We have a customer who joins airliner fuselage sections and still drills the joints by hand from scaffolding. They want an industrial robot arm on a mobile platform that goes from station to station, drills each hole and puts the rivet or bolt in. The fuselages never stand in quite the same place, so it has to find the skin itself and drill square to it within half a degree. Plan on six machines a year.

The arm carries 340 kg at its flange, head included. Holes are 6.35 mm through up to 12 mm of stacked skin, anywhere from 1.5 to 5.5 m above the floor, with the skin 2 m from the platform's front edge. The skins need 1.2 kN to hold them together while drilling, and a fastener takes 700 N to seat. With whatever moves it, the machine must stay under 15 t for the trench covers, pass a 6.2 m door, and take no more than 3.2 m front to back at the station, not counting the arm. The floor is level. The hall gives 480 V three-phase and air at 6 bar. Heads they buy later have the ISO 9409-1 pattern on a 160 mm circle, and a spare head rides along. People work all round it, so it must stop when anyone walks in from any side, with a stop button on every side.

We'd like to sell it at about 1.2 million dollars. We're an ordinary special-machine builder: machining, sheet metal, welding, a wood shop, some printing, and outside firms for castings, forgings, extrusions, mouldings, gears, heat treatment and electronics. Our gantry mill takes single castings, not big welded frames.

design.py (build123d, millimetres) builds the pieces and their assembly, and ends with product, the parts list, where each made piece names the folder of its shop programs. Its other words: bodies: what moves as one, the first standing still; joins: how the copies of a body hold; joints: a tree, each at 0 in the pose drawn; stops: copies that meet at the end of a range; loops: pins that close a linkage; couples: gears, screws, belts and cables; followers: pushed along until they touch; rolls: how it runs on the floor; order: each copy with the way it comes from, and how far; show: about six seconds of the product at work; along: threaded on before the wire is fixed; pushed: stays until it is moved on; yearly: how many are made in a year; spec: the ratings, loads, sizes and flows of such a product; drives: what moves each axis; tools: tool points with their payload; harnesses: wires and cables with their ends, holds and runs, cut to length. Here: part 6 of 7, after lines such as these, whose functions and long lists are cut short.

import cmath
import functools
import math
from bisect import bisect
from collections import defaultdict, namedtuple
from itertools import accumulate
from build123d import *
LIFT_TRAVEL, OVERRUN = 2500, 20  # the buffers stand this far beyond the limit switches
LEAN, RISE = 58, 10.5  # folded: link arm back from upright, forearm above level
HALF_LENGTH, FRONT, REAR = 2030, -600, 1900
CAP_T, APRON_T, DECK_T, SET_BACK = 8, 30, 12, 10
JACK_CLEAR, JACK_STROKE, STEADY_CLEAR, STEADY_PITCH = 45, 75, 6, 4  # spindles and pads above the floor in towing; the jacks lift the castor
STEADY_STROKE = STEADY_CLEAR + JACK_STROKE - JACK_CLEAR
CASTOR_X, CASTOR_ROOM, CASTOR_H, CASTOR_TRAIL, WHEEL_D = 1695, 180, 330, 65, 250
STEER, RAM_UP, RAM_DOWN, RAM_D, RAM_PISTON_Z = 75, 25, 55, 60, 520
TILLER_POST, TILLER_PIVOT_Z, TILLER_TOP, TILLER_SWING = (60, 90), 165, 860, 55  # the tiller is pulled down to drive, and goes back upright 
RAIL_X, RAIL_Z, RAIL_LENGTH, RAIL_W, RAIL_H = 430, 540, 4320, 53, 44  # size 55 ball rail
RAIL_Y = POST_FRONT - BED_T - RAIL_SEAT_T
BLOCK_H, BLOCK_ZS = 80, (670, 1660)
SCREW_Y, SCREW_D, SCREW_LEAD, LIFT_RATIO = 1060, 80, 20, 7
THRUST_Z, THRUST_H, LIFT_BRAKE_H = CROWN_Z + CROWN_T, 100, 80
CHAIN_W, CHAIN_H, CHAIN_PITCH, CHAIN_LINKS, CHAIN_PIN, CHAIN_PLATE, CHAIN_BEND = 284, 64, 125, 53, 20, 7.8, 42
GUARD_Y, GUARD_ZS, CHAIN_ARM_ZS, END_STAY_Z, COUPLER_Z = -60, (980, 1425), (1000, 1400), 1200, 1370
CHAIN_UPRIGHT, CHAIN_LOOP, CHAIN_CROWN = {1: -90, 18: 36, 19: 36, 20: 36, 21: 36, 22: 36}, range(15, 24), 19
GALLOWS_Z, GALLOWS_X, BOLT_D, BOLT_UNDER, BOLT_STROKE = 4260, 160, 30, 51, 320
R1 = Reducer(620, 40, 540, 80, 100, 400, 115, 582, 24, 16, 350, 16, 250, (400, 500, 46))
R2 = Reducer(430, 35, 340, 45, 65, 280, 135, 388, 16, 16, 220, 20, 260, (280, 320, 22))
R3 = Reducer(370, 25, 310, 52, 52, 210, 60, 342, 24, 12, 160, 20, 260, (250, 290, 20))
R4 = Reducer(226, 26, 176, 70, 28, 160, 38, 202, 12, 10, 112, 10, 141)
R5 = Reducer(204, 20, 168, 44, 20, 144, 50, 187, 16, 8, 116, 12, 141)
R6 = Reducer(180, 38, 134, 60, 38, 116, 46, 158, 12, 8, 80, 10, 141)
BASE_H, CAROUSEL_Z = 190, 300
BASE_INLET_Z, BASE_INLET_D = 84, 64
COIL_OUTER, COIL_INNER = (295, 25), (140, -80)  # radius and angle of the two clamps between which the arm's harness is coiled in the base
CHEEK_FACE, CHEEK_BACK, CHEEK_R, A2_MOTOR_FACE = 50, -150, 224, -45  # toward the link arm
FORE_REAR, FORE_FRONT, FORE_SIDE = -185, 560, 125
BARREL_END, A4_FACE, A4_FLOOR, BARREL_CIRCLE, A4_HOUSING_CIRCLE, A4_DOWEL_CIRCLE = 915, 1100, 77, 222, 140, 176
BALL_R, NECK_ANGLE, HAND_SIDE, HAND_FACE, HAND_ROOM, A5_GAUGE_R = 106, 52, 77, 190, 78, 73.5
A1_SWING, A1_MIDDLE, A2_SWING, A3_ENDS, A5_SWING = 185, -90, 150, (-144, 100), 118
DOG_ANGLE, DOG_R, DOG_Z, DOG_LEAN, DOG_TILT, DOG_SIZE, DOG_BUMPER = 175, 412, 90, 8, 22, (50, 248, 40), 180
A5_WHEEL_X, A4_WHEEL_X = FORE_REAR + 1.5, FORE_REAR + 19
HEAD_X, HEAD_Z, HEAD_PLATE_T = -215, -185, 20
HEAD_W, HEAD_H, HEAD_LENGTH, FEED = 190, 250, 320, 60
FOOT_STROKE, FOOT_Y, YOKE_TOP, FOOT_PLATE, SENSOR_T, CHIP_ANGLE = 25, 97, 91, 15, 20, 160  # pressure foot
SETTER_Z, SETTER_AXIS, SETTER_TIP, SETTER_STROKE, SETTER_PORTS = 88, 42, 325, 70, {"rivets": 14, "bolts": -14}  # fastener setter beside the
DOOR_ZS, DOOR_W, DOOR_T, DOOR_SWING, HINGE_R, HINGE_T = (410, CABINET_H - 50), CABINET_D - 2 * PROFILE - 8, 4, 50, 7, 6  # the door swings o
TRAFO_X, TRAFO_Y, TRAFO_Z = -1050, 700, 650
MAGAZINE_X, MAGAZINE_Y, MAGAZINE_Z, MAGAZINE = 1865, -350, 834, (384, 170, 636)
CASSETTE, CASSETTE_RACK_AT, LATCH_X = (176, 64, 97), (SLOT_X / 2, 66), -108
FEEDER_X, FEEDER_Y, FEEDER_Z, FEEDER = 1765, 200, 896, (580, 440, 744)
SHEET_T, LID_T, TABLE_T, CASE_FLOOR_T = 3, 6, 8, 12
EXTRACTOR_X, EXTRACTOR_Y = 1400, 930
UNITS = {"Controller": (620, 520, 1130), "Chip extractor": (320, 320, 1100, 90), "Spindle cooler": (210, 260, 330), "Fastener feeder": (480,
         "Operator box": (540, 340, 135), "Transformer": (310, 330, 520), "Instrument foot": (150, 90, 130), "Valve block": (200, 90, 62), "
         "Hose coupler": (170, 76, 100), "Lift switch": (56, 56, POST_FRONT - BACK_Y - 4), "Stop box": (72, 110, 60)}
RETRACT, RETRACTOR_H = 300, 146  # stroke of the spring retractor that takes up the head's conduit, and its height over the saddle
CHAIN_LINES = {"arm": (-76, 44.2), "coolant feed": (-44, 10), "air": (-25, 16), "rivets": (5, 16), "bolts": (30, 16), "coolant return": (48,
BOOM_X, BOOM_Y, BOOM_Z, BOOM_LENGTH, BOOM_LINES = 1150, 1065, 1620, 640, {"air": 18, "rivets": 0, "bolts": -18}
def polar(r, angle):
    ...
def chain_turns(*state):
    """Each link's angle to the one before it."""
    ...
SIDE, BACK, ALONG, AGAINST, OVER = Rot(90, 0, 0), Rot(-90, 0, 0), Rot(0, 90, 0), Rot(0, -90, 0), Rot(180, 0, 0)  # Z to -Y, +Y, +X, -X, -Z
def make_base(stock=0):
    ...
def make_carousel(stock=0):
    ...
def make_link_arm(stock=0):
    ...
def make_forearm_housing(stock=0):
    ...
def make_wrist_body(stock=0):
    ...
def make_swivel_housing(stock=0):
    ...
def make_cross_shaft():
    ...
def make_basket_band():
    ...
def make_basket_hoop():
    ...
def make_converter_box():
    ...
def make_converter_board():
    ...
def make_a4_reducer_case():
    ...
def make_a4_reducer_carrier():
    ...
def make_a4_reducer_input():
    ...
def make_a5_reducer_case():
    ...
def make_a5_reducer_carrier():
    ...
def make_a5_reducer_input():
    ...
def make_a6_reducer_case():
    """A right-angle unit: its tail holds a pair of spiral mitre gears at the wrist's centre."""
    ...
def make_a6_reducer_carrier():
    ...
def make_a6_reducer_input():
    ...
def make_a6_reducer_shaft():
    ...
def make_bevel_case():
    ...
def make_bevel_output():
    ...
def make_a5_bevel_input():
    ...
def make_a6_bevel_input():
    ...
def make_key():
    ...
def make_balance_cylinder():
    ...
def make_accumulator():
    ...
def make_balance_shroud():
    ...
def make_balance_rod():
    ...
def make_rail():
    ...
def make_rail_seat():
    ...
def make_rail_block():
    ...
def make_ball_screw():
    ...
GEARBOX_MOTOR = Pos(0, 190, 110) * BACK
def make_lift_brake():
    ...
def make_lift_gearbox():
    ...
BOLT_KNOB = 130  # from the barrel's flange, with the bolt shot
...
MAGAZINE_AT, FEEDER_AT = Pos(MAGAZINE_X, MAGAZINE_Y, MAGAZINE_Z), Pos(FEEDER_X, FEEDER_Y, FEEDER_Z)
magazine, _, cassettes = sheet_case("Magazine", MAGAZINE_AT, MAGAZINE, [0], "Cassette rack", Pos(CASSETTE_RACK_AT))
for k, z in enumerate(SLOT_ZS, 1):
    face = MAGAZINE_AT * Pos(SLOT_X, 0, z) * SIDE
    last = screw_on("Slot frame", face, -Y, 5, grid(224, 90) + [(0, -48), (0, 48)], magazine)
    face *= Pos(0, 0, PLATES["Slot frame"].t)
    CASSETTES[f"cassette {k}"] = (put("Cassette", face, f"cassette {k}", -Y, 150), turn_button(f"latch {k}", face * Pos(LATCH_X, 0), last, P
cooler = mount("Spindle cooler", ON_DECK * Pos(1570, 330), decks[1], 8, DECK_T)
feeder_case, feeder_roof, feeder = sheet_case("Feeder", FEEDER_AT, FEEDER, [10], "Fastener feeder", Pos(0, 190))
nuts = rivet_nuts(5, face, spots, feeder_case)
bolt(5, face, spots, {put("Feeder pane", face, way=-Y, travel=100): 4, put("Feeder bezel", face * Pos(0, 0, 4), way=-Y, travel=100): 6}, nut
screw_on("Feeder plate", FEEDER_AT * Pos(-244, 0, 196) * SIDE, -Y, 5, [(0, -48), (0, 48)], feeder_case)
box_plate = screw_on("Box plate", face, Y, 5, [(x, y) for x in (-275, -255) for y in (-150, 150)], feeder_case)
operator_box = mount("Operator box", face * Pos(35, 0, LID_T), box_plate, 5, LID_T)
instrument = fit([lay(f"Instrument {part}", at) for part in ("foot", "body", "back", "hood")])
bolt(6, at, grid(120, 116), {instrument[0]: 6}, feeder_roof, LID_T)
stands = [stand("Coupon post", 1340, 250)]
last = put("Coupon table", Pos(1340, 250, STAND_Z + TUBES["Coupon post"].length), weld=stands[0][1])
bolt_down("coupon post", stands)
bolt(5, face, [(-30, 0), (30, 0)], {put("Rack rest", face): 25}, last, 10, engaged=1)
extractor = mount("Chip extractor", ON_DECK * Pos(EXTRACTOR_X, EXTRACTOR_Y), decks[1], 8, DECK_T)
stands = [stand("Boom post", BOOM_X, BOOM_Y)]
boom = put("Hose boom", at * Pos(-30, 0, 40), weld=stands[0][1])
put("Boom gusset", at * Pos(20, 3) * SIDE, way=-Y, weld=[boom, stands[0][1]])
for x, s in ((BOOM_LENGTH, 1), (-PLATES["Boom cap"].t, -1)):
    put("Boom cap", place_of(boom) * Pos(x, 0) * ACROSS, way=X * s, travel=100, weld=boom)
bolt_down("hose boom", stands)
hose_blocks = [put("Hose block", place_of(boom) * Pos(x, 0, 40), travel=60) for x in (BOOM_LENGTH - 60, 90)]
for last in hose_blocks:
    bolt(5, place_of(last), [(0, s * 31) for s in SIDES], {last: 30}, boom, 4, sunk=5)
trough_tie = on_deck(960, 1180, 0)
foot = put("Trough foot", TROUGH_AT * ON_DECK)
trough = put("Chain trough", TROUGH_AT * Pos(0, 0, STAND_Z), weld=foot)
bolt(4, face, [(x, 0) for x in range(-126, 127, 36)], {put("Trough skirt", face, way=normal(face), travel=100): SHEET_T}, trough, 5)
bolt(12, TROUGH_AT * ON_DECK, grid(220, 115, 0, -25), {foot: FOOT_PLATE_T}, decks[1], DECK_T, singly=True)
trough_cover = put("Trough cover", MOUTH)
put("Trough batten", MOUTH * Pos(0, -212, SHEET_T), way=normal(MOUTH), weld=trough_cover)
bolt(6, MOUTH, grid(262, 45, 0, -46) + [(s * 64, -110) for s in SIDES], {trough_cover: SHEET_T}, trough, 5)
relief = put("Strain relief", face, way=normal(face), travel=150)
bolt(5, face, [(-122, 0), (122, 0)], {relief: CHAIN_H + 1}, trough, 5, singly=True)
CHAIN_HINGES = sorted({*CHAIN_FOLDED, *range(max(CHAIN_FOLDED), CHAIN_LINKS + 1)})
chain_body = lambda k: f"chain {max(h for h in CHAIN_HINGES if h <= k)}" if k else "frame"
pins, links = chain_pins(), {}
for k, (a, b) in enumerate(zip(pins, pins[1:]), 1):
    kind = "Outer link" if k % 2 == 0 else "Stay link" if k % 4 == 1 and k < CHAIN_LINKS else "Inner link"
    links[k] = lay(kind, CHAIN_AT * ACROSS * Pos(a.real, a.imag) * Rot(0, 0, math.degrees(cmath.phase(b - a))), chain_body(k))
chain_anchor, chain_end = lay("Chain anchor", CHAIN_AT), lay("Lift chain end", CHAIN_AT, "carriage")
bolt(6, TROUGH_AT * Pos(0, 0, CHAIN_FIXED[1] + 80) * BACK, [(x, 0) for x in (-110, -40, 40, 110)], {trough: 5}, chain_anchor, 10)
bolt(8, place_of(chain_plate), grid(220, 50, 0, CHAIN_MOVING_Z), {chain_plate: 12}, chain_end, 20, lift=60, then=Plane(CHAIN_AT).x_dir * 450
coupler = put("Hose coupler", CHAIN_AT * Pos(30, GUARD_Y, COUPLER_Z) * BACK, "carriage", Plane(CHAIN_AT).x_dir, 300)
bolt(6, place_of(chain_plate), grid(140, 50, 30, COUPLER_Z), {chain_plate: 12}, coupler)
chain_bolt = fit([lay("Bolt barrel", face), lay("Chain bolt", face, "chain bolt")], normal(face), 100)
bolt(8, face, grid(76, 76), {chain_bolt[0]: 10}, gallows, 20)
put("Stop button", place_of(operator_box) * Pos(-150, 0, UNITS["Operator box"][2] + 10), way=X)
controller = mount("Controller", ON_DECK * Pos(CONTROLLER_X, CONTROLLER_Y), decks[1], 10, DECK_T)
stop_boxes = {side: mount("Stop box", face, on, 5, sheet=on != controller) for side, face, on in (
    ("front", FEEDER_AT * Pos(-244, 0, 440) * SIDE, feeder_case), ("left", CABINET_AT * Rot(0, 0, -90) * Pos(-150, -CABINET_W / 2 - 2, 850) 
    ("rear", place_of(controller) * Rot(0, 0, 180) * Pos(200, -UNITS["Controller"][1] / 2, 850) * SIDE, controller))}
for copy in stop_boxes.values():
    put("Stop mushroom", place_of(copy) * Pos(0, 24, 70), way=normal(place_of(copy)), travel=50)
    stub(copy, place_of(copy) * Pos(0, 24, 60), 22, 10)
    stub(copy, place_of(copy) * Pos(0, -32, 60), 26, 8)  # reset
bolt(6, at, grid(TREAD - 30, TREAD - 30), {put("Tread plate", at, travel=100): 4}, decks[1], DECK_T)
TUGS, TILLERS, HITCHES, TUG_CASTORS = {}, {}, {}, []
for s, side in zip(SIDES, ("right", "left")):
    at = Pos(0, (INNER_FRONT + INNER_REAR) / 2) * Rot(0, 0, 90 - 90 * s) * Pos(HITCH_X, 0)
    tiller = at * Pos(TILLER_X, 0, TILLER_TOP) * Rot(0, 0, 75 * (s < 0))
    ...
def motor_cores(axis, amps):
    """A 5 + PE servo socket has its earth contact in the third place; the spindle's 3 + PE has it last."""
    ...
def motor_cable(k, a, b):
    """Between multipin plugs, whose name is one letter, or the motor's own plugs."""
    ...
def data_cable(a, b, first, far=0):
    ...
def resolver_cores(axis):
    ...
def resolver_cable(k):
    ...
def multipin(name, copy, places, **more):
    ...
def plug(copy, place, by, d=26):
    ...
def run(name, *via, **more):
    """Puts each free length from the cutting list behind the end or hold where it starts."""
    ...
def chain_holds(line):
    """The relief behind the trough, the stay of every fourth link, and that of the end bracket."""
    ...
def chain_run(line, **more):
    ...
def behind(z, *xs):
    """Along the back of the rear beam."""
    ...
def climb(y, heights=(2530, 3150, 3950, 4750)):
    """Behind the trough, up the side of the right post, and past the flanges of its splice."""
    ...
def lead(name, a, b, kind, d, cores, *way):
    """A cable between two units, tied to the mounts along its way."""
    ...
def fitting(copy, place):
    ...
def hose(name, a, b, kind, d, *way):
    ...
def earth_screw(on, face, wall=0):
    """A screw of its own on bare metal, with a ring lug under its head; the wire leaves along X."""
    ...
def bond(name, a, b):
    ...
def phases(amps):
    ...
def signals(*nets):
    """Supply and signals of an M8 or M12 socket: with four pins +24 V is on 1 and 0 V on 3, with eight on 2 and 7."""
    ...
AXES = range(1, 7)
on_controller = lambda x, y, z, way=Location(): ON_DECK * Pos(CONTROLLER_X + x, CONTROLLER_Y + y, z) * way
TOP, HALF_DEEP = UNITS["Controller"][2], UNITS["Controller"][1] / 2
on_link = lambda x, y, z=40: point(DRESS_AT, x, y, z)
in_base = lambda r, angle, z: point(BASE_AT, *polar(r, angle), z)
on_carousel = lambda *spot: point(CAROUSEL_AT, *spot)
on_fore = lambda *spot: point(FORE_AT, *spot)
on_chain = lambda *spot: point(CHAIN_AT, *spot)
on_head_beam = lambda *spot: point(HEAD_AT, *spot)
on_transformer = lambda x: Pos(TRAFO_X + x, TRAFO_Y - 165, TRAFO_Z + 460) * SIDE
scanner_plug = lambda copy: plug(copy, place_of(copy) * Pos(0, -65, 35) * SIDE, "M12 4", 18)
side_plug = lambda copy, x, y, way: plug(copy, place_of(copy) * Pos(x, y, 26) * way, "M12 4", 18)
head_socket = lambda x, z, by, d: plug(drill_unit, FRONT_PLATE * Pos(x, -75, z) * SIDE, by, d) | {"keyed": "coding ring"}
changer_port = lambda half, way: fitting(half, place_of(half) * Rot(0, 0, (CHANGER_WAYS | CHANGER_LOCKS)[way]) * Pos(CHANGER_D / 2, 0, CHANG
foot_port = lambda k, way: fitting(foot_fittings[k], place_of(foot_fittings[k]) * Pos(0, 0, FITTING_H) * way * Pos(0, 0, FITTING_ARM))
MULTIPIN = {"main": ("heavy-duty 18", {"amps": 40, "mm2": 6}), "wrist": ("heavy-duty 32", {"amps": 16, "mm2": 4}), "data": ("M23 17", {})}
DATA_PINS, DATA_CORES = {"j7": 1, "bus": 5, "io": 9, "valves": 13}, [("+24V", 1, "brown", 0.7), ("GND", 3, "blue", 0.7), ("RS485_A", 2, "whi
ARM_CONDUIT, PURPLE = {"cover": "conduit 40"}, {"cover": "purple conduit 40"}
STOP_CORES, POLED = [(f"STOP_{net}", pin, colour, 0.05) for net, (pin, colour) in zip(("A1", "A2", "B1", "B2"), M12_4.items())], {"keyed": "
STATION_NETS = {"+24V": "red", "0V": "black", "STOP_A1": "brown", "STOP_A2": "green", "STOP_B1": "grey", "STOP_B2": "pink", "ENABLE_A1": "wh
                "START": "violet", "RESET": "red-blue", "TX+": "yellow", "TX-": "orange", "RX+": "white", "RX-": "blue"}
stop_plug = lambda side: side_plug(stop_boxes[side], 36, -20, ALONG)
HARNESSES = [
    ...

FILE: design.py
    {"name": "Arm", "after": HOLDS["grommet"]["by"],
     "ends": {**multipin("x", base_socket, [SOCKET_AT * Pos(x, -65, 80) * SIDE for x in (0, 90, -75)], fitted_in_place=True, after=base_socket),
              "j7": {"board": board, "ref": "J7", "fitted_in_place": True}, **{f"j{k}": {"board": board, "ref": f"J{k}", "fitted_in_place": True, "keyed": "numbered sleeves"} for k in AXES},
              **{f"m{k}": {**MOTORS[f"a{k}"]["power"], "by": "M23 6", "keyed": "coding ring"} for k in AXES}, **{f"r{k}": {**MOTORS[f"a{k}"]["signal"], "by": "M12 8", "keyed": "coding ring"} for k in AXES},
              "valves": side_plug(valve_block, -100, -28, AGAINST)},
     "holds": {**{name: HOLDS[name] for name in ("coil outer", "coil inner", "cheek", "brow", "link foot", "link crown", "forearm", "return", "grommet")}, "inlet": {"at": point(BASE_AT, 0, 450, BASE_INLET_Z), "along": [0, -1, 0]},
               "shoulder": {"at": on_carousel(130, 130, 560), "along": [-1, 0, 0]}, "elbow": {"at": on_fore(20, -110, -250), "along": xyz(-FORWARD)}},
     "runs": [*[run(f"x {group}", f"x {group}", "inlet", cover="braid") for group in MULTIPIN],
              run("A1", "inlet", in_base(370, 90, BASE_INLET_Z), in_base(275, 68, 72), "coil outer", *[in_base(COIL_OUTER[0] - 11 * k, COIL_OUTER[1] - 35 * k, 14 if k < 12 else 45) for k in range(1, 13)], "coil inner",
                  in_base(125, -135, 35), in_base(60, -175, 50), in_base(0, 0, 190), on_carousel(0, 0, 80), on_carousel(130, 20, 330), "cheek", cover="braid"),
              run("over the hub", "cheek", *[point(SHOULDER, *polar(CHEEK_R + 50, a), -45) for a in (100, 67, 35)], "brow", **ARM_CONDUIT),
              run("A2", "brow", on_carousel(710, -50, 130), on_carousel(590, -350, 110), on_carousel(470, -490, 220), "link foot", **PURPLE),
              run("link", "link foot", on_link(420, -25), on_link(620, -40), on_link(820, -25, 50), "link crown", cover="braid"),
              run("A3", "link crown", on_link(1200, -70, 40), on_link(1340, -110, 0), on_fore(70, 265, 230), on_fore(130, 265, 40), on_fore(230, 215, -45), "forearm", **PURPLE),
              run("forearm", "forearm", on_fore(450, 165, -50), on_fore(450, 90, -185), "return", **PURPLE), run("elbow", "return", on_fore(180, 0, -235), "elbow", cover="braid"),
              run("valves", "link foot", on_link(400, 5, 32), "valves"),
              run("shoulder", "cheek", "shoulder", cover="braid"),
              run("converter", "shoulder", on_carousel(-190, 300, 420), on_carousel(-205, 335, 190), "grommet", cover="braid"),
              *[run(f"j{k}", "grommet", f"j{k}") for k in range(1, 8)],
              *[run(f"{end}{k}", "shoulder" if k < 3 else "elbow", f"{end}{k}") for k in AXES for end in "mr"]],
     "cables": [motor_cable(k, "x", f"m{k}") for k in AXES] + [data_cable("x data", end, DATA_PINS[end], int(end == "j7")) for end in ("j7", "valves")] + [resolver_cable(k) for k in AXES]},
    lead("Lift power", plug(controller, on_controller(-230, 60, TOP), "M23 6"), {**MOTORS["lift"]["power"], "by": "M23 6"}, "6x4 screened cable", 16,
         motor_cores("lift", 17), *climb(1305), (690, 1440, 5100), (500, 1560, 5370)),
    lead("Lift resolver", plug(controller, on_controller(-230, 140, TOP), "M12 8", 18), {**MOTORS["lift"]["signal"], "by": "M12 8"}, "3x2x0.25 screened cable", 7,
         resolver_cores("lift"), *climb(1340), (685, 1490, 5100), (500, 1615, 5370)),
    lead("Lift brake", plug(controller, on_controller(-230, -20, TOP), "M12 4", 18), plug(lift_brake, BRAKE_AT * Pos(0, 124, LIFT_BRAKE_H / 2) * BACK, "M12 4", 18), "2x0.75 cable", 6,
         [("SCREW_BRAKE+", 1, "brown", 3), ("SCREW_BRAKE-", 3, "blue", 3)], *climb(1270), (690, 1400, 5050), (520, 1540, 5200), (100, 1480, 5230)),
    lead("Mains", {"by": "open", "at": [-722, 2400, 10], "out": [0, -1, 0]}, plug(transformer, on_transformer(-32), "M40 4", 40) | POLED, "4x10 cable", 16.6, phases(25),
         "mains", (-722, 1830, 530), (-722, 1560, 475), on_deck(-798, 1150), on_deck(-798, 420), (-900, 230, 520), (-1082, 340, 950)),
    lead("Controller supply", plug(transformer, on_transformer(32), "M40 4", 40) | POLED, plug(controller, on_controller(-310, 180, 70, AGAINST), "M40 4", 40), "4x10 cable", 16.6, phases(30),
         (-1018, 340, 950), (-870, 200, 520), on_deck(-768, 380), on_deck(-768, 1150), (-715, 1560, 500), (-690, 1760, 480), *[on_deck(x, 1790) for x in (-450, 100, 650)]),
    lead("Process rack bus", plug(controller, on_controller(-180, HALF_DEEP, 80, BACK), "M12 4", 18) | {"keyed": "D coding"},
         plug(process_rack, CABINET_AT * Pos(180, 190, 150) * BACK, "M12 4", 18) | {"keyed": "D coding"}, "2x2x0.25 screened cable", 5,
         [(net, pin, STATION_NETS[net], 0.02) for pin, net in enumerate(("TX+", "RX+", "TX-", "RX-"), 1)], *[on_deck(x, 1845) for x in (1090, 390, -310, -1010)]),
    lead("Lower lift switch", plug(controller, on_controller(-310, 80, 250, AGAINST), "M12 4", 18), side_plug(lift_switches[0], 28, 0, ALONG), "4x0.5 cable", 6, signals("OSSD1", "OSSD2"),
         (1140, 1330, 520), trough_tie, (700, 1110, 620), (680, 1010, 740)),
    lead("Upper lift switch", plug(controller, on_controller(-230, -100, TOP), "M12 4", 18) | {"keyed": "B coding"}, side_plug(lift_switches[1], 28, 0, ALONG), "4x0.5 cable", 6, signals("OSSD1", "OSSD2"), *climb(1235, (2530, 3150, 3950)), (680, 1040, 4150)),
    lead("Right rear scanner", plug(controller, on_controller(250, HALF_DEEP, 60, BACK), "M12 4", 18), scanner_plug(rear_scanners[1]), "4x0.5 cable", 6, signals("OSSD1", "OSSD2"), on_deck(1990, 1860)),
    lead("Left rear scanner", plug(controller, on_controller(100, HALF_DEEP, 60, BACK), "M12 4", 18), scanner_plug(rear_scanners[-1]), "4x0.5 cable", 6, signals("OSSD1", "OSSD2"),
         (1600, 1930, 450), *behind(232, 1300, 500, -300, -1100, -1850), (-2020, 1925, 232), (-2075, 1850, 235), (-2125, 1820, 235)),
    lead("Left stop", plug(controller, on_controller(-30, HALF_DEEP, 60, BACK), "M12 4", 18) | {"keyed": "B coding"}, stop_plug("left"), "4x0.5 cable", 6, STOP_CORES,
         (1480, 1930, 480), *behind(256, 1250, 450, -350, -1150, -1800), (-1985, 1930, 420), on_deck(-1980, 1770), (-2030, 1600, 700), (-2025, 1420, 1150)),
    lead("Rear stop", plug(controller, on_controller(-270, HALF_DEEP, 600, BACK), "M12 4", 18), stop_plug("rear"), "4x0.5 cable", 6, STOP_CORES),
    lead("Front stop", plug(controller, on_controller(100, -HALF_DEEP, 860, SIDE), "M12 4", 18), stop_plug("front"), "4x0.5 cable", 6, STOP_CORES,
         (1600, 760, 1620), *[tie(feeder_roof, FEEDER_AT * Pos(-160, y, FEEDER[2] + LID_T) * LENGTHWISE, LID_T) for y in (400, 30)], (1640, 150, 1560)),
    lead("Force sensor", plug(force_sensor, place_of(force_sensor) * Pos(56, 0, SENSOR_T / 2) * ALONG, "M8 4", 10), head_socket(35, -185, "M8 4", 10), "4x0.25 screened robot cable", 5, signals("BUS_A", "BUS_B"),
         point(FRONT_PLATE, 150, -60, 60), point(FRONT_PLATE, 120, -150, -100)),
    lead("Process rack supply", plug(controller, on_controller(-120, HALF_DEEP, 120, BACK), "M17 4", 20), plug(process_rack, CABINET_AT * Pos(250, 190, 150) * BACK, "M17 4", 20), "4x1.5 cable", 9, phases(4),
         *[on_deck(x, 1865) for x in (1150, 450, -250, -950)]),
    lead("Extractor supply", plug(controller, on_controller(170, -HALF_DEEP, 200, SIDE), "M17 4", 20), plug(extractor, ON_DECK * Pos(EXTRACTOR_X + 160, EXTRACTOR_Y, 120) * ALONG, "M17 4", 20), "4x1.5 cable", 9, phases(4)),
    lead("Cooler supply", plug(controller, on_controller(200, -HALF_DEEP, 60, SIDE), "M17 4", 20), plug(cooler, ON_DECK * Pos(1570, 460, 60) * BACK, "M17 4", 20), "4x1.5 cable", 9, phases(2), on_deck(1660, 820)),
    lead("Stop circuit", plug(controller, on_controller(260, -HALF_DEEP, 300, SIDE), "M12 8", 18), plug(operator_box, place_of(operator_box) * Pos(150, 170, 60) * BACK, "M12 8", 18), "6x0.5 cable", 7, signals("STOP_A1", "STOP_A2", "STOP_B1", "STOP_B2")),
    lead("Operator panel", plug(controller, on_controller(260, -HALF_DEEP, 400, SIDE), "M12 8", 18) | {"keyed": "coding ring"}, plug(operator_box, place_of(operator_box) * Pos(50, 170, 60) * BACK, "M12 8", 18) | {"keyed": "coding ring"},
         "4x2x0.34 screened cable", 8, signals("START", "BUS_A", "BUS_B", "MODE_A", "MODE_B", "RESET")),
    lead("Outside station", plug(controller, on_controller(170, HALF_DEEP, 260, BACK), "M23 17"), {"by": "open", "at": [1700, 2400, 10], "out": [0, -1, 0]}, "8x2x0.75 screened cable", 16.6,
         [(net, pin, colour, 1 if pin < 3 else 0.05) for pin, (net, colour) in enumerate(STATION_NETS.items(), 1)], "station"),
    lead("Feeder control", plug(controller, on_controller(280, -HALF_DEEP, 520, SIDE), "M12 4", 18), plug(feeder, FEEDER_AT * Pos(45, 340, 90) * BACK, "M12 4", 18), "4x0.5 screened cable", 7, signals("BUS_A", "BUS_B")),
    lead("Instrument", plug(controller, on_controller(280, -HALF_DEEP, 1080, SIDE), "M12 4", 18), plug(instrument[0], place_of(instrument[0]) * Pos(0, 45, 50) * BACK, "M12 4", 18), "4x0.5 screened cable", 7, signals("BUS_A", "BUS_B"),
         tie(feeder_roof, FEEDER_AT * Pos(110, 400, FEEDER[2] + LID_T) * LENGTHWISE, LID_T)),
    lead("Right scanner", plug(controller, on_controller(260, -HALF_DEEP, 60, SIDE), "M12 4", 18), scanner_plug(scanners[1]), "4x0.5 cable", 6, signals("OSSD1", "OSSD2"), *[on_deck(1975, y) for y in (850, 350, -120)]),
    lead("Left scanner", plug(controller, on_controller(-310, 235, 30, AGAINST), "M12 4", 18), scanner_plug(scanners[-1]), "4x0.5 cable", 6, signals("OSSD1", "OSSD2"),
         *[on_deck(x, 1825) for x in (650, 0, -650)], (-850, 1560, 470), *[on_deck(-828, y) for y in (1050, 340, -50)], *[on_deck(x, -300, 0) for x in (-1200, -1900)]),
    lead("Front scanner", plug(controller, on_controller(-310, 120, 30, AGAINST), "M12 4", 18) | {"keyed": "numbered sleeve"}, scanner_plug(front_scanner), "4x0.5 cable", 6, signals("OSSD1", "OSSD2"),
         *[on_deck(x, 1808) for x in (600, -50, -600)], (-825, 1560, 470), *[on_deck(-814, y) for y in (1000, 290)], on_deck(-775, -270), (-715, -480, 470), (-700, -620, 450),
         tie(apron, Pos(-620, FRONT, 390) * SIDE * Rot(0, 0, -20), 0)),
    lead("Head valves", side_plug(utility, -17, -125, SIDE) | {"keyed": "B coding"}, side_plug(head_valves, -40, -60, AGAINST) | {"keyed": "B coding"}, "4x0.25 cable", 4.5, signals("BUS_A", "BUS_B")),
    lead("Camera", side_plug(head_valves, -40, -30, AGAINST) | {"keyed": "A coding"}, side_plug(camera, -35, 0, AGAINST) | {"keyed": "A coding"}, "4x0.25 cable", 4.5, signals("BUS_A", "BUS_B")),
    *[lead(f"{side} tug tiller".capitalize(), plug(grip, place_of(grip) * Pos(33, 0, 30) * ALONG, "M12 4", 18), plug(post, place_of(post) * Pos(TILLER_POST[0] / 2, 0, 535) * ALONG, "M12 4", 18), "4x0.5 cable", 6, signals("SPEED", "REVERSE"))
      for side, (_, post, grip) in TILLERS.items()],
    bond("Chassis earth", earth_screw(controller, on_controller(310, 0, 120, ALONG)), earth_screw(decks[1], ON_DECK * Pos(1868, 1560) * Rot(0, 0, -90), DECK_T)),
    bond("Carriage earth", earth_screw(base_socket, SOCKET_AT * Pos(-150, 0, 100) * AGAINST * Rot(0, 0, 180)), earth_screw(shelf, SOCKET_AT * Pos(-270, 0))),
    hose("Shop air", {"by": "open", "at": [1930, 2400, 10], "out": [0, -1, 0]}, stub(feeder, FEEDER_AT * Pos(-45, 340, 90) * BACK, 16, 130), "PU hose 16x11 blue", 16,
         (1930, 1900, 490), on_deck(1930, 1650), on_deck(1930, 1250), (1850, 950, 700)),
    hose("Chip hose", *[fitting(union, place_of(union) * Pos(0, 0, 22)) for union in unions], "PU hose 28x25 green", 28, *[point(HEAD_AT, HEAD_X - 235, y, HEAD_Z - 85) for y in (400, 70)]),
    # Coolant goes from the utility module, and air from three of the head's valves, round the hanger's edges to the changer
    *[hose(f"Changer {way}", stub(utility, place_of(utility) * Pos(18, -125, z) * SIDE, 8), changer_port(master, way), f"PU hose 8x6 {colour}", 8, point(place_of(master), x, y, -20)) | {"after": utility}
      for way, z, x, y, colour in (("coolant feed", 30, 38, 190, "blue"), ("coolant return", 62, 66, 205, "green"))],

    *[hose(f"Changer {way}", stub(head_valves, place_of(head_valves) * Pos(-40, y, 26) * AGAINST, 8), changer_port(master, way), "PU hose 6x4 blue", 6, *[point(place_of(master), *spot) for spot in spots])
      for way, y, spots in (("release", 32, [(-180, 0, -10)]), ("lock", 14, [(-178, 55, -10)]), ("foot", -4, [(-190, 90, -25), (-90, 185, 15)]))],
    *[hose(f"Spindle coolant {k}", changer_port(tool_side, way), stub(drill_unit, FRONT_PLATE * Pos(x, 75, -266) * BACK, 8), f"PU hose 8x6 {colour}", 8) | {"after": unions[1]}
      for k, way, x, colour in ((1, "coolant feed", 14, "blue"), (2, "coolant return", 38, "green"))],
    hose("Foot air", changer_port(tool_side, "foot"), foot_port(0, BACK), "PU hose 6x4 blue", 6, point(FRONT_PLATE, 0, 175, -290), point(FRONT_PLATE, 70, 185, -30)) | {"after": unions[1]},
    hose("Foot link", foot_port(0, SIDE), foot_port(1, BACK), "PU hose 6x4 blue", 6) | {"after": unions[1]},
    hose("Fastener pick-up", stub(cassettes, MAGAZINE_AT * Pos(0, 101, 68) * BACK, 16, 90), stub(feeder, FEEDER_AT * Pos(MAGAZINE_X - FEEDER_X, 40, 60) * SIDE, 16, 60), "PU hose 16x11 white", 16),
]
stub(transformer, Pos(TRAFO_X - 155, TRAFO_Y - 90, TRAFO_Z + 440) * AGAINST, 50, 25)  # handle of the main switch
stub(operator_box, place_of(operator_box) * Pos(-150, 0, UNITS["Operator box"][2]), 22, 10)
over_the_boom = lambda line: [(1790, 860, 1080), (1880, 1030, 1380), (1850, BOOM_Y + BOOM_LINES[line], 1680), "boom 1", "boom 2", (1090, 1120 + BOOM_LINES[line], 1700), (1110, 1290, 1520), (1110, 1440, 1330)]
for line, kind, d, cover, source, riser in (
        ("vacuum", "PU hose 28x25", 28, {"cover": "green conduit 32"}, stub(extractor, ON_DECK * Pos(EXTRACTOR_X - 160, EXTRACTOR_Y, 260) * AGAINST, 25), [(1080, 960, 770), (1070, 1150, 930), (1150, 1280, 1090), (1140, 1430, 1180)]),
        ("air", "PU hose 16x11 blue", 16, {}, stub(feeder, FEEDER_AT * Pos(45, 340, 140) * BACK, 16, 130), over_the_boom("air")),
        ("rivets", "PU hose 16x11 white", 16, {}, stub(feeder, FEEDER_AT * Pos(0, 340, 140) * BACK, 16, 130), over_the_boom("rivets")),
        ("bolts", "PU hose 16x11 white", 16, {}, stub(feeder, FEEDER_AT * Pos(-45, 340, 140) * BACK, 16, 130), over_the_boom("bolts")),
        ("coolant feed", "PU hose 10x7 blue", 10, {}, stub(cooler, place_of(cooler) * Pos(30, 130, 250) * BACK, 10), [(1605, 800, 760), (1590, 1120, 920), (1220, 1140, 1080), (1190, 1300, 1200), (1120, 1490, 1240)]),
        ("coolant return", "PU hose 10x7 green", 10, {}, stub(cooler, place_of(cooler) * Pos(65, 130, 250) * BACK, 10), [(1635, 800, 760), (1620, 1145, 880), (1220, 1155, 1040), (1200, 1300, 1170), (1140, 1500, 1220)])):
    x = CHAIN_LINES[line][0]
    port = stub(coupler, CHAIN_AT * Pos(x, 0, COUPLER_Z - UNITS["Hose coupler"][1] / 2) * OVER, d - 1)
    on_boom = {f"boom {k}": {"by": copy, "at": point(place_of(copy), 0, BOOM_LINES[line], 15), "along": [-1, 0, 0]} for k, copy in enumerate(hose_blocks, 1) if line in BOOM_LINES}
    HARNESSES.append({"name": line.capitalize(), "ends": {"a": {**source, "by": "fitting"}, "b": {**port, "by": "fitting"}}, "holds": chain_holds(line) | on_boom,
                      "runs": [run(f"{line} riser", "a", *riser, on_chain(x + 20, 940, 1290), "behind", **cover), chain_run(line, **cover), run("to the coupler", "moving", "b")],
                      "cables": [{"kind": kind, "d": d, "from": "a", "to": "b"}]})


# The dress pack takes the six hoses on from the coupler in one sleeve, and the head's four leads from the junction box. For A1 it lies in the basket in a loop that is bent back on itself,
# and rolls there at half the speed. On the link arm air and coolant pass the valve block; they, the fastener tubes and the leads cross elbow and wrist in one conduit, the vacuum hose beside it.
# The hoses end on the utility module, which feeds the head's valves, the setter and, through the changer, the drill.
# The two loops to the head hang free, the conduit from the retractor. The controller keeps the wrist out of the poses in which the head would strike the forearm or draw a loop tight.
DRESS_HOSES = {"vacuum": ("PU hose 28x25", 28), "rivets": ("PU hose 14x11 white", 14), "bolts": ("PU hose 14x11 white", 14), "air": ("PU hose 10x8 blue", 10), "coolant feed": ("PU hose 8x6 blue", 8), "coolant return": ("PU hose 8x6 green", 8)}
VALVED, SLEEVE, GREEN = {"air": 32, "coolant feed": 14, "coolant return": -2}, {"cover": "purple conduit 54"}, {"cover": "green conduit 32"}
hose_port = lambda copy, place, line: stub(copy, place, DRESS_HOSES[line][1] - 2) | {"by": "fitting"}
CUFF = (44, 62)  # of the vacuum hose at the head
# The drill's three plugs are parted by hand at a change of head
HEAD_LEADS = {"m7": head_socket(35, -22, "M17 6", 20), "m8": {**stub(quill, FRONT_PLATE * Pos(0, -30, -110) * SIDE, 20, 60), "by": "M17 4"}, "bus": head_socket(-35, -22, "M12 4", 18), "io": side_plug(utility, 33, 0, ALONG)}
ends = HEAD_LEADS | {f"{name} start": plug(base_socket, SOCKET_AT * Pos(x, 35, UNITS["Base socket"][2]), end["by"], 20) | {"keyed": "coding ring"} for (name, end), x in zip(HEAD_LEADS.items(), (15, -30, -75, -120))}
under_the_beam = [on_head_beam(-150, -165, 20), on_head_beam(-90, -130, -55), on_head_beam(-85, 20, -70)]
for line, (x, z) in zip(DRESS_HOSES, ((-33, 66), (20, 68), (20, 36), (-19, 76), (-19, 52), (-19, 28))):
    ends[f"{line} start"] = hose_port(coupler, CHAIN_AT * Pos(CHAIN_LINES[line][0], GUARD_Y + UNITS["Hose coupler"][2], COUPLER_Z) * BACK, line)
    ends[f"{line} end"] = stub(utility, place_of(utility) * Pos(x, 90, z) * AGAINST, *CUFF) | {"by": "fitting"} if line == "vacuum" else hose_port(utility, place_of(utility) * Pos(x, UNITS["Utility module"][1] / 2, z) * BACK, line)
for line, y in VALVED.items():
    ends |= {f"{line} {name}": hose_port(valve_block, place_of(valve_block) * Pos(x, y, 30) * way, line) for name, x, way in (("in", -100, AGAINST), ("out", 100, ALONG))}
in_basket = lambda angle, z=100: point(BASKET_AT, *polar(562, angle), z)
HARNESSES += [
    {"name": "Dress pack", "ends": ends,
     "holds": {**{name: HOLDS[name] for name in ("gather", "carriage", "basket", "basket anchor", "nose sleeve", "sleeve", "link top", "hose top", "forearm hoses", "forearm vacuum", "head hoses")}},
     "runs": [*[run(f"{line} start", f"{line} start", "gather") for line in DRESS_HOSES],
              run("to the basket", "gather", (520, 685, 1335), (370, 780, 1265), "carriage", (0, 760, 1090), "basket", in_basket(150, 210), in_basket(190, 120), in_basket(220), "basket anchor", **SLEEVE),
              run("basket loop", "basket anchor", *map(in_basket, range(275, 416, 28)), in_basket(72, 230), on_carousel(380, 420, 40), on_carousel(530, 200, 75), "nose sleeve", **SLEEVE),
              run("A2 sleeve", "nose sleeve", on_carousel(600, -250, 60), on_carousel(550, -500, 70), "sleeve", **SLEEVE),
              run("link vacuum", "sleeve", on_link(400, 225), on_link(620, 235, 60), on_link(830, 130, 120), on_link(980, 20, 70), "hose top", **GREEN),
              run("A3 vacuum", "hose top", on_link(1300, -20, 35), on_link(1470, -70, -40), on_fore(-20, 345, 150), on_fore(180, 285, 80), "forearm vacuum", **GREEN),
              run("wrist vacuum", "forearm vacuum", on_fore(640, 200, 20), on_fore(870, 110, -170), on_fore(900, -150, -480), on_fore(800, -520, -700), on_fore(720, -830, -640), on_fore(730, -810, -420), on_fore(830, -540, -200),
                  on_head_beam(-550, 0, -170), on_head_beam(-470, -150, -90), "vacuum end", **GREEN),
              run("link tubes", "sleeve", on_link(420, 150, 90), on_link(700, 60, 110), on_link(940, 70, 60), "link top"),
              *[run(f"{line} in", "sleeve", on_link(360, 125, 55), f"{line} in") for line in VALVED], *[run(f"{line} out", f"{line} out", on_link(900, 85, 40), "link top") for line in VALVED],
              run("A3 hoses", "link top", on_link(1250, 118, 40), on_link(1420, 65, 20), on_link(1515, -84, -40), on_fore(-4, 390, 150), on_fore(150, 345, 30), on_fore(280, 260, -50), "forearm hoses", **ARM_CONDUIT),
              run("wrist hoses", "forearm hoses", on_fore(640, 150, -310), on_fore(700, -150, -420), on_fore(450, -480, -430), on_fore(520, -740, -400), on_fore(680, -580, -120),
                  on_head_beam(-640, -170, -100), on_head_beam(-470, -168, 30), "head hoses", **ARM_CONDUIT),
              *[run(f"{line} end", "head hoses", f"{line} end") for line in DRESS_HOSES if line != "vacuum"],
              *[run(f"{name} start", f"{name} start", point(SOCKET_AT, -30, -60, 300), "basket") for name in HEAD_LEADS], run("io", "head hoses", on_head_beam(-140, -190, 10), on_head_beam(-30, -170, -90), "io"),
              *[run(name, "head hoses", *under_the_beam, on_head_beam(-90, 190, -40), on_head_beam(*spot), name) for name, spot in (("m7", (-130, 290, 50)), ("bus", (-180, 300, 80)), ("m8", (-140, 215, 110)))]],
     "cables": [{"kind": kind, "d": d, "from": f"{line} {a}", "to": f"{line} {b}"} for line, (kind, d) in DRESS_HOSES.items() for a, b in ((("start", "in"), ("out", "end")) if line in VALVED else (("start", "end"),))]
     + [motor_cable(k, f"m{k} start", f"m{k}") for k in (7, 8)] + [data_cable(f"{name} start", name, 0) for name in ("bus", "io")]},
    hose("Valve air", stub(utility, place_of(utility) * Pos(-17, -125, 66) * SIDE, 8), stub(head_valves, place_of(head_valves) * Pos(-22, -90, 26) * SIDE, 8), "PU hose 8x6 blue", 8),
    # The arm moves the setter over the drilled hole; the feeder blows a rivet or a bolt into its injector, and the ram drives it home.
    hose("Setter air", stub(head_valves, place_of(head_valves) * Pos(-40, 60, 26) * AGAINST, 8), stub(setter[0], SETTER_AT * Pos(-110, 0, 56) * AGAINST, 8), "PU hose 6x4 blue", 6),
    *[hose(f"Setter {line}", hose_port(utility, place_of(utility) * Pos(-33, 1.2 * y, 72) * AGAINST, line), hose_port(setter[0], SETTER_AT * Pos(190, -y, SETTER_AXIS + 50) * AGAINST, line), *DRESS_HOSES[line],
           point(HEAD_AT, HEAD_X - 160, -175, HEAD_Z + 30 + y), point(SETTER_AT, -150, 25 - y, 115)) for line, y in SETTER_PORTS.items()],
]


# ================================================================ motion
def hinge(name, on, moves, frame, **more):
    return {"name": name, "type": "hinge", "on": on, "moves": moves, "at": point(frame), "axis": xyz(normal(frame), 6), **more}


def slide(name, on, moves, at, way, span, **more):
    return {"name": name, "type": "slide", "on": on, "moves": moves, "at": at, "axis": xyz(way, 6), "range": span, **more}


def spinner(name, on, frame):
    return hinge(name, on, name, frame)


def geared(follows, drive, ratio, between, unit=True):
    return {"follows": follows, "drive": drive, "ratio": ratio, "between": list(between), **({"unit": True} if unit else {})}


def chain_pose(hinges, *state):
    turns = chain_turns(*state)
    return {f"chain {k}": round(turns[k] - CHAIN_DRAWN[k], 3) for k in hinges}


def chain_hinge(k):
    span = (CHAIN_UPRIGHT[1], 5) if k == 1 else (-CHAIN_BEND, CHAIN_BEND)
    return hinge(f"chain {k}", chain_body(k - 1), f"chain {k}", place_of(links[k]), limp=True, range=[round(end - CHAIN_DRAWN[k], 3) for end in span])


CHAIN_DRAWN = chain_turns()
CHAIN_LED = [k for k in CHAIN_HINGES if k not in (38, 39, CHAIN_LINKS - 1, CHAIN_LINKS)]  # the other four follow
# Before the lift runs, the arm swings up and aside, and the chain is hoisted; its hinges straighten in this order.
ASIDE = {"a3": 60, "a1": -30}
UNPACKED = {**ASIDE, **chain_pose((35, 16, 17, 23, 15, 1, 21, 18, 20, 22, 36, 19), 1), "chain bolt": BOLT_STROKE}
UNFOLDED = {"a3": LEAN - RISE, "a2": LEAN}  # link arm upright, forearm level: only then has the head room to turn
FOLD = 90 + LEAN - RISE  # of the forearm against the link arm
JOINTS = [
    slide("lift", "frame", "carriage", [RAIL_X, RAIL_Y - RAIL_H / 2, BLOCK_ZS[0]], Z, [-OVERRUN, LIFT_TRAVEL + OVERRUN], after=UNPACKED),
    # A1, A2, A3 and A5 meet their buffers at the ends of these ranges; the controller's limits lie just inside
    hinge("a1", "carriage", "carousel", BASE_AT * Pos(0, 0, BASE_H), range=[A1_MIDDLE - A1_SWING, A1_MIDDLE + A1_SWING]),
    hinge("dog", "carriage", "dog", DOG_PIVOT, range=[0, 2 * DOG_TILT]),
    hinge("a2", "carousel", "link arm", SHOULDER * Pos(0, 0, CHEEK_FACE) * OVER, range=[0, A2_SWING]),
    hinge("a3", "link arm", "forearm", ELBOW * Pos(0, 0, FORE_SIDE), range=[FOLD + end for end in A3_ENDS]),
    hinge("a4", "forearm", "wrist", on_forearm(A4_FACE), range=[-350, 350], after=UNFOLDED),
    hinge("a5", "wrist", "hand", WRIST_AT, range=[90 + RISE - A5_SWING, 90 + RISE + A5_SWING], after=UNFOLDED),
    hinge("a6", "hand", "flange", HAND_AT * Pos(HAND_FACE, 0) * ALONG, range=[-350, 350], after=UNFOLDED),
    slide("feed", "flange", "quill", point(FRONT_PLATE), Y, [0, FEED]),
    slide("clamp", "flange", "foot", point(FRONT_PLATE, 0, 0, YOKE_TOP / 2), Y, [0, FOOT_STROKE]),
    slide("setter", "flange", "setter", point(SETTER_AT, 0, 0, SETTER_AXIS), Y, [0, SETTER_STROKE]),
    slide("retractor", "forearm", "retractor", point(RETRACTOR_AT, 0, 0, RETRACTOR_H), FORWARD, [0, RETRACT], holds_by="load"),
    spinner("spindle", "quill", FRONT_PLATE),
    hinge("balance", "carousel", "balance", BALANCE_AT, range=[-1, 32]),
    slide("balance rod", "balance", "balance rod", point(BALANCE_AT), ROD.normalized(), [-132, 134]),
    spinner("lift screw", "frame", screw_axis * Pos(0, 0, THRUST_Z)),
    spinner("lift rotor", "frame", GEARBOX_AT * GEARBOX_MOTOR),
    *[spinner(f"{axis} rotor", body_of(m["by"][0]), place_of(m["by"][1])) for axis, m in MOTORS.items() if axis != "lift"],
    *[spinner(f"{axis} shaft", "forearm", on_forearm(A4_WHEEL_X) * OVER) for axis in ("a4", "a5")],
    *[spinner(f"{axis} {name}", "wrist", frame) for axis in ("a5", "a6") for name, frame in (("input", WRIST_AT), ("bevel", BEVEL_AT))],

    *[spinner(f"{axis} idler", "wrist", place) for axis, place in zip(("a5", "a6"), AT["Idler roller"])],
    spinner("a6 mitre", "hand", HAND_AT * ALONG),
    *[spinner(f"swivel {k}", "frame", place * Pos(0, 0, CASTOR_H - 30)) for k, place in enumerate(AT["Castor"], 1)],
    *[slide(f"{side} ram", "frame", f"{side} ram", point(place_of(ram), 0, 0, 450), -Z, [-RAM_UP, RAM_DOWN]) for side, (_, ram, _) in HITCHES.items()],
    *[hinge(f"{side} steering", f"{side} ram", f"{side} steering", place_of(ram) * Pos(0, 0, 290), range=[-STEER, STEER], holds_by="hand") for side, (_, ram, _) in HITCHES.items()],
    *[hinge(f"{side} tiller", f"{side} steering", f"{side} tiller", place_of(post) * BACK, range=[0, TILLER_SWING], holds_by="hand") for side, (_, post, _) in TILLERS.items()],
    *[spinner(name, on, Pos(place_of(tyre).position) * BACK) for name, tyre, on in WHEELS],
    *[spinner(*castor) for castor in TUG_CASTORS],
    *[slide(name, "frame", name, point(place_of(pair[0])), -Z, [0, JACK_STROKE], holds_by=pair) for name, pair in JACKS],
    *[hinge(name, "frame", name, place_of(pair[0]) * OVER, type="screw", pitch=STEADY_PITCH, range=[0, 360 * STEADY_STROKE / STEADY_PITCH], holds_by=pair) for name, pair in STEADIES],
    *map(chain_hinge, CHAIN_HINGES),
    *[hinge(name, "frame", name, face, holds_by=pair) for name, (face, pair) in LATCHES.items()],
    *[slide(name, "frame", name, point(place_of(copy), 0, 0, -CASSETTE[2] / 2), -Y, [0, CASSETTE[2]], comes_out=True, after={latch: 90}) for name, (copy, latch) in CASSETTES.items()],
    hinge("door", "frame", "door", place_of(door_hinges[1][0]) * HINGE_AXIS * OVER, range=[0, DOOR_SWING], after={door_latch: 90}, holds_by="hand"),
    slide("chain bolt", "frame", "chain bolt", point(BOLT_AT, 0, 0, BOLT_KNOB), -normal(BOLT_AT), [0, BOLT_STROKE], holds_by=chain_bolt),
]
COUPLES = [
    geared("lift screw", "lift", -360 / SCREW_LEAD, (ball_screw, ball_nut)),
    geared("lift rotor", "lift screw", LIFT_RATIO, gearbox[:0:-1]),
    geared("a1 rotor", "a1", R1.ratio, (a1_input, a1_carrier)),
    geared("a2 rotor", "a2", R2.ratio, (a2_input, a2_carrier)),
    geared("a3 rotor", "a3", R3.ratio, (a3_input, a3_carrier)),
    geared("a4 shaft", "a4", -R4.ratio, (a4_input, a4_carrier)),
    geared("a5 input", "a5", R5.ratio, (a5_input, a5_carrier)),
    geared("a6 mitre", "a6", R6.ratio, (a6_mitre, a6_carrier)),
    geared("a6 input", "a6 mitre", 1, (a6_input, a6_mitre)),
    *BELTS[:4],
    # Turning A4 turns the A5 and A6 drives too, and A5 that of A6; the controller adds these turns, and each couple names only its own axis
    geared("a5 shaft", "a5 bevel", 1, (a5_bevel_in, a5_bevel)),
    geared("a6 rotor", "a6 bevel", 1, (a6_bevel_in, a6_bevel)),
    *BELTS[4:],
]
# Large motors give 48 N m and wrist motors 14 N m, all run to 3,000 rpm; the gearing passes 76 to 85%. Peaks are the drives' current limits,
# set below what each bolt circle holds by friction and below each reducer's momentary torque (REDUCER_LIMITS).
# The counterbalance, at 105 bar upright and 150 bar stretched out, takes 11.9 of A2's 20.5 kN m; its piston stops 20 short of the accumulators' port.
RATINGS = {"lift": (80000, 120000, 140), "a1": (10200, 25000, 72), "a2": (10600, 28000, 69), "a3": (10600, 20000, 69), "a4": (2400, 4000, 85), "a5": (2300, 4000, 85), "a6": (1500, 3000, 127)}
DRIVES = [
    *[{"joint": axis, "by": MOTORS[axis]["by"], "rated": rated, "peak": peak, "speed": speed, "brake": True, **{"a5": {"with": "a4"}, "a6": {"with": "a5"}}.get(axis, {})} for axis, (rated, peak, speed) in RATINGS.items()],
    {"joint": "feed", "by": [drill_unit, quill], "rated": 2000, "peak": 4000, "speed": 100, "brake": True},
    {"joint": "clamp", "by": foot_cylinders[0], "rated": 1400, "peak": 1400, "speed": 100},  # both cylinders, at 6 bar
    {"joint": "setter", "by": setter, "rated": 850, "peak": 850, "speed": 300},
    {"joint": "spindle", "by": [quill, spindle], "rated": 5, "peak": 12, "speed": 36000},
    *[{"joint": name, "by": parts, "rated": 180, "peak": 550, "speed": 630, "brake": True} for name, parts in TUGS.items()],
    *[{"joint": f"{side} ram", "by": [hitch, ram], "rated": 6000, "peak": 10000, "speed": 20} for side, (_, ram, hitch) in HITCHES.items()],  # 15 bar, relieved at 25
]
RANGES = {joint["name"]: joint.get("range") for joint in JOINTS}
STOP_PAIRS = {"lift": [[nut_plate, f"Lift buffer-{k}"] for k in (1, 2)], "feed": [[quill, drill_unit]] * 2, "clamp": [foot_cylinders[0]] * 2, "setter": [setter] * 2, "retractor": [retractor] * 2, "chain bolt": [chain_bolt] * 2,
              **{name: [pair] * 2 for name, pair in JACKS}, **{name: [None, pair] for name, pair in STEADIES},
              **{f"{side} tiller": [parts[:2]] * 2 for side, parts in TILLERS.items()}, "door": [[door, door_stop], door_hinges[0]], **{name: [[copy, cassettes], None] for name, (copy, _) in CASSETTES.items()},
              **{f"{side} {name}": [pair] * 2 for side, parts in HITCHES.items() for name, pair in (("steering", parts[:2]), ("ram", parts[1:]))},
              **{name: [[striker, copy] for copy in buffers] for name, striker, buffers in (("dog", dog, a1_buffers), ("a2", link, a2_buffers), ("a3", link, a3_buffers), ("a5", hand, a5_buffers))}}


def copies(name, piece):
    return [place * piece for place in AT[name]]


if __name__ == "__main__":
    assembly = Compound(children=[
        *copies("Girder", make_girder()),  # Girder
        *copies("Tie beam", make_tie_beam()),  # Tie beam
        *copies("Keel", make_keel()),  # Keel
        *copies("Apron", make_apron()),  # Apron
        *copies("Rear beam", make_rear_beam()),  # Rear beam
        *copies("Outrigger", make_outrigger()),  # Outrigger
        *copies("Jack pad", make_jack_pad()),  # Jack pad
        *copies("Outrigger cap", make_outrigger_cap()),  # Outrigger cap
        *copies("Right front beam", make_right_front_beam()),  # Right front beam
        *copies("Cross beam", make_cross_beam()),  # Cross beam
        *copies("End beam", make_end_beam()),  # End beam
        *copies("Beam cap", make_beam_cap()),  # Beam cap
        *copies("Castor pad", make_castor_pad()),  # Castor pad
        *copies("Right deck", make_right_deck()),  # Right deck
        *copies("Hump wall", make_hump_wall()),  # Hump wall
        *copies("Hump", make_hump()),  # Hump
        *copies("Left front beam", make_left_front_beam()),  # Left front beam
        *copies("Left deck", make_left_deck()),  # Left deck
        *copies("Hump pad", make_hump_pad()),  # Hump pad
        *copies("Castor", make_castor()),  # Castor
        *copies("Castor fork", make_castor_fork()),  # Castor fork
        *copies("Castor wheel", make_castor_wheel()),  # Castor wheel
        *copies("Bolt M16x40", screw(16, 40, "ISO4017")),  # Bolt M16x40
        *copies("Steady nut", make_steady_nut()),  # Steady nut
        *copies("Screw M10x30", screw(10, 30)),  # Screw M10x30
        *copies("Jack", make_jack()),  # Jack
        *copies("Jack spindle", make_jack_spindle()),  # Jack spindle
        *copies("Screw M16x50", screw(16, 50)),  # Screw M16x50
        *copies("Steady screw", make_steady_screw()),  # Steady screw
        *copies("Foot pad", make_foot_pad()),  # Foot pad
        *copies("Jack cap", make_jack_cap()),  # Jack cap
        *copies("Cover gasket", make_cover_gasket()),  # Cover gasket
        *copies("Large cover", make_large_cover()),  # Large cover
        *copies("Small cover", make_small_cover()),  # Small cover
        *copies("Screw M6x16", screw(6, 16)),  # Screw M6x16
        *copies("Scanner hood", make_scanner_hood()),  # Scanner hood
        *copies("Screw M10x20", screw(10, 20)),  # Screw M10x20
        *copies("Scanner", make_scanner()),  # Scanner
        *copies("Corner post", make_corner_post()),  # Corner post
        *copies("Scanner roof", make_scanner_roof()),  # Scanner roof
        *copies("Screw M8x20", screw(8, 20)),  # Screw M8x20
        *copies("Scanner shelf", make_scanner_shelf()),  # Scanner shelf
        *copies("Tow flange", make_tow_flange()),  # Tow flange
        *copies("Tow stub", make_tow_stub()),  # Tow stub
        *copies("Tow post", make_tow_post()),  # Tow post
        *copies("Tow arm", make_tow_arm()),  # Tow arm
        *copies("Screw M12x35", screw(12, 35)),  # Screw M12x35
        *copies("Column sole", make_column_sole()),  # Column sole
        *copies("Lower right post", make_lower_right_post()),  # Lower right post
        *copies("Post cap", make_post_cap()),  # Post cap
        *copies("Lower stay", make_lower_stay()),  # Lower stay
        *copies("Column tie", make_column_tie()),  # Column tie
        *copies("Lower left post", make_lower_left_post()),  # Lower left post
        *copies("Screw M16x60", screw(16, 60)),  # Screw M16x60
        *copies("Upper right post", make_upper_right_post()),  # Upper right post
        *copies("Post flange", make_post_flange()),  # Post flange
        *copies("Post lid", make_post_lid()),  # Post lid
        *copies("Upper stay", make_upper_stay()),  # Upper stay
        *copies("Upper left post", make_upper_left_post()),  # Upper left post
        *copies("Stop plate", make_stop_plate()),  # Stop plate
        *copies("Stop gusset", make_stop_gusset()),  # Stop gusset
        *copies("Crown ledge", make_crown_ledge()),  # Crown ledge
        *copies("Chain gallows", make_chain_gallows()),  # Chain gallows
        *copies("Gallows cheek", make_gallows_cheek()),  # Gallows cheek
        *copies("Screw M20x65", screw(20, 65)),  # Screw M20x65
        *copies("Large dowel", make_large_dowel()),  # Large dowel
        *copies("Rail bedding", make_rail_bedding()),  # Rail bedding
        *copies("Rail seat", make_rail_seat()),  # Rail seat
        *copies("Set screw M8x16", screw(8, 16, "ISO4026")),  # Set screw M8x16
        *copies("Rail", make_rail()),  # Rail
        *copies("Screw M14x70", screw(14, 70)),  # Screw M14x70
        *copies("Rail block", make_rail_block()),  # Rail block
        *copies("Lift buffer", make_lift_buffer()),  # Lift buffer
        *copies("Block bedding", make_block_bedding()),  # Block bedding
        *copies("Lift switch", make_lift_switch()),  # Lift switch
        *copies("Foot bearing", make_foot_bearing()),  # Foot bearing
        *copies("Carriage plate", make_carriage_plate()),  # Carriage plate
        *copies("Shelf", make_shelf()),  # Shelf
        *copies("Nut plate", make_nut_plate()),  # Nut plate
        *copies("Shelf rib", make_shelf_rib()),  # Shelf rib
        *copies("Shelf haunch", make_shelf_haunch()),  # Shelf haunch
        *copies("Rib cap", make_rib_cap()),  # Rib cap
        *copies("Shelf gusset", make_shelf_gusset()),  # Shelf gusset
        *copies("Nut gusset", make_nut_gusset()),  # Nut gusset
        *copies("Shelf tie", make_shelf_tie()),  # Shelf tie
        *copies("Shelf horn", make_shelf_horn()),  # Shelf horn
        *copies("Horn gusset", make_horn_gusset()),  # Horn gusset
        *copies("Chain arm", make_chain_arm()),  # Chain arm
        *copies("Chain plate", make_chain_plate()),  # Chain plate
        *copies("Ball screw", make_ball_screw()),  # Ball screw
        *copies("Ball nut", make_ball_nut()),  # Ball nut
        *copies("Safety nut", make_safety_nut()),  # Safety nut
        *copies("Screw M12x70", screw(12, 70)),  # Screw M12x70
        *copies("Crown plate", make_crown_plate()),  # Crown plate
        *copies("Screw M16x70", screw(16, 70)),  # Screw M16x70
        *copies("Thrust housing", make_thrust_housing()),  # Thrust housing
        *copies("Bearing Thrust inner", make_bearing_thrust_inner()),  # Bearing Thrust inner
        *copies("Bearing Thrust outer", make_bearing_thrust_outer()),  # Bearing Thrust outer
        *copies("Lock nut", make_lock_nut()),  # Lock nut
        *copies("Thrust ring", make_thrust_ring()),  # Thrust ring
        *copies("Lift brake", make_lift_brake()),  # Lift brake
        *copies("Lift brake hub", make_lift_brake_hub()),  # Lift brake hub
        *copies("Screw M10x80", screw(10, 80)),  # Screw M10x80
        *copies("Lift gearbox", make_lift_gearbox()),  # Lift gearbox
        *copies("Lift gearbox output", make_lift_gearbox_output()),  # Lift gearbox output
        *copies("Lift gearbox input", make_lift_gearbox_input()),  # Lift gearbox input
        *copies("Screw M10x55", screw(10, 55)),  # Screw M10x55
        *copies("Large stator", make_large_stator()),  # Large stator
        *copies("Large brake", make_large_brake()),  # Large brake
        *copies("Large resolver", make_large_resolver()),  # Large resolver
        *copies("Large rotor", make_large_rotor()),  # Large rotor
        *copies("Basket band", make_basket_band()),  # Basket band
        *copies("Basket foot", make_basket_foot()),  # Basket foot
        *copies("Basket mount", make_basket_mount()),  # Basket mount
        *copies("Basket bar", make_basket_bar()),  # Basket bar
        *copies("Basket hoop", make_basket_hoop()),  # Basket hoop
        *copies("Base bedding", make_base_bedding()),  # Base bedding
        *copies("Base seat", make_base_seat()),  # Base seat
        *copies("Glide liner", make_glide_liner()),  # Glide liner
        *copies("Screw M5x12", screw(5, 12)),  # Screw M5x12
        *copies("Base", make_base()),  # Base
        *copies("Inlet grommet", make_inlet_grommet()),  # Inlet grommet
        *copies("Axis buffer", make_axis_buffer()),  # Axis buffer
        *copies("Dog washer", make_dog_washer()),  # Dog washer
        *copies("Stop dog", make_stop_dog()),  # Stop dog
        *copies("Shoulder screw", make_shoulder_screw()),  # Shoulder screw
        *copies("A1 reducer case", make_a1_reducer_case()),  # A1 reducer case
        *copies("A1 reducer carrier", make_a1_reducer_carrier()),  # A1 reducer carrier
        *copies("A1 reducer input", make_a1_reducer_input()),  # A1 reducer input
        *copies("A1 main bearing", make_a1_main_bearing()),  # A1 main bearing
        *copies("A1 lip seal", make_a1_lip_seal()),  # A1 lip seal
        *copies("A1 O ring", make_a1_o_ring()),  # A1 O ring
        *copies("A1 cycloid disc", make_a1_cycloid_disc()),  # A1 cycloid disc
        *copies("Carousel", make_carousel()),  # Carousel
        *copies("Combi screw M16x70", combi_screw(16, 70, "ISO4762")),  # Combi screw M16x70
        *copies("Oil plug", make_oil_plug()),  # Oil plug
        *copies("Converter box", make_converter_box()),  # Converter box
        *copies("Board pillar", make_board_pillar()),  # Board pillar
        *copies("Converter board", make_converter_board()),  # Converter board
        *copies("Screw M3x6", screw(3, 6)),  # Screw M3x6
        *copies("A2 reducer case", make_a2_reducer_case()),  # A2 reducer case
        *copies("A2 reducer carrier", make_a2_reducer_carrier()),  # A2 reducer carrier
        *copies("A2 reducer input", make_a2_reducer_input()),  # A2 reducer input
        *copies("A2 main bearing", make_a2_main_bearing()),  # A2 main bearing
        *copies("A2 lip seal", make_a2_lip_seal()),  # A2 lip seal
        *copies("A2 O ring", make_a2_o_ring()),  # A2 O ring
        *copies("A2 cycloid disc", make_a2_cycloid_disc()),  # A2 cycloid disc
        *copies("Balance cylinder", make_balance_cylinder()),  # Balance cylinder
        *copies("Balance shroud", make_balance_shroud()),  # Balance shroud
        *copies("Accumulator", make_accumulator()),  # Accumulator
        *copies("Balance rod", make_balance_rod()),  # Balance rod
        *copies("Bearing 5010 inner", make_bearing_5010_inner()),  # Bearing 5010 inner
        *copies("Bearing 5010 outer", make_bearing_5010_outer()),  # Bearing 5010 outer
        *copies("Pivot spacer", make_pivot_spacer()),  # Pivot spacer
        *copies("Horn pin", make_horn_pin()),  # Horn pin
        *copies("Balance bracket", make_balance_bracket()),  # Balance bracket
        *copies("Combi bolt M24x70", combi_screw(24, 70, "ISO4017")),  # Combi bolt M24x70
        *copies("Trunnion pin", make_trunnion_pin()),  # Trunnion pin
        *copies("Screw M10x40", screw(10, 40)),  # Screw M10x40
        *copies("Link arm", make_link_arm()),  # Link arm
        *copies("Combi screw M20x80", combi_screw(20, 80, "ISO4762")),  # Combi screw M20x80
        *copies("Hub cover", make_hub_cover()),  # Hub cover
        *copies("Screw M8x30", screw(8, 30)),  # Screw M8x30
        *copies("Forearm housing", make_forearm_housing()),  # Forearm housing
        *copies("Blanking plug", make_blanking_plug()),  # Blanking plug
        *copies("A3 input seal", make_a3_input_seal()),  # A3 input seal
        *copies("A3 reducer case", make_a3_reducer_case()),  # A3 reducer case
        *copies("A3 reducer carrier", make_a3_reducer_carrier()),  # A3 reducer carrier
        *copies("A3 reducer input", make_a3_reducer_input()),  # A3 reducer input
        *copies("A3 main bearing", make_a3_main_bearing()),  # A3 main bearing
        *copies("A3 lip seal", make_a3_lip_seal()),  # A3 lip seal
        *copies("A3 O ring", make_a3_o_ring()),  # A3 O ring
        *copies("A3 cycloid disc", make_a3_cycloid_disc()),  # A3 cycloid disc
        *copies("Screw M12x45", screw(12, 45)),  # Screw M12x45
        *copies("Elbow cover", make_elbow_cover()),  # Elbow cover
        *copies("Extension", make_extension()),  # Extension
        *copies("Combi screw M10x45", combi_screw(10, 45, "ISO4762")),  # Combi screw M10x45
        *copies("Dowel", make_dowel()),  # Dowel
        *copies("Flange dowel", make_flange_dowel()),  # Flange dowel
        *copies("A4 housing", make_a4_housing()),  # A4 housing
        *copies("Combi screw M12x100", combi_screw(12, 100, "ISO4762")),  # Combi screw M12x100
        *copies("A4 reducer case", make_a4_reducer_case()),  # A4 reducer case
        *copies("A4 reducer carrier", make_a4_reducer_carrier()),  # A4 reducer carrier
        *copies("A4 reducer input", make_a4_reducer_input()),  # A4 reducer input
        *copies("Wrist body", make_wrist_body()),  # Wrist body
        *copies("Bevel case", make_bevel_case()),  # Bevel case
        *copies("Bevel output", make_bevel_output()),  # Bevel output
        *copies("A5 bevel input", make_a5_bevel_input()),  # A5 bevel input
        *copies("A6 bevel input", make_a6_bevel_input()),  # A6 bevel input
        *copies("Screw M6x20", screw(6, 20)),  # Screw M6x20
        *copies("Throat cover", make_throat_cover()),  # Throat cover
        *copies("Wrist buffer", make_wrist_buffer()),  # Wrist buffer
        *copies("Swivel housing", make_swivel_housing()),  # Swivel housing
        *copies("A6 reducer case", make_a6_reducer_case()),  # A6 reducer case
        *copies("A6 reducer carrier", make_a6_reducer_carrier()),  # A6 reducer carrier
        *copies("A6 reducer shaft", make_a6_reducer_shaft()),  # A6 reducer shaft
        *copies("A6 reducer input", make_a6_reducer_input()),  # A6 reducer input
        *copies("Screw M8x40", screw(8, 40)),  # Screw M8x40
        *copies("A5 reducer case", make_a5_reducer_case()),  # A5 reducer case
        *copies("A5 reducer carrier", make_a5_reducer_carrier()),  # A5 reducer carrier
        *copies("A5 reducer input", make_a5_reducer_input()),  # A5 reducer input
        *copies("Bearing 6012 inner", make_bearing_6012_inner()),  # Bearing 6012 inner
        *copies("Bearing 6012 outer", make_bearing_6012_outer()),  # Bearing 6012 outer
        *copies("Wrist trunnion", make_wrist_trunnion()),  # Wrist trunnion
        *copies("Cross shaft", make_cross_shaft()),  # Cross shaft
        *copies("Key", make_key()),  # Key
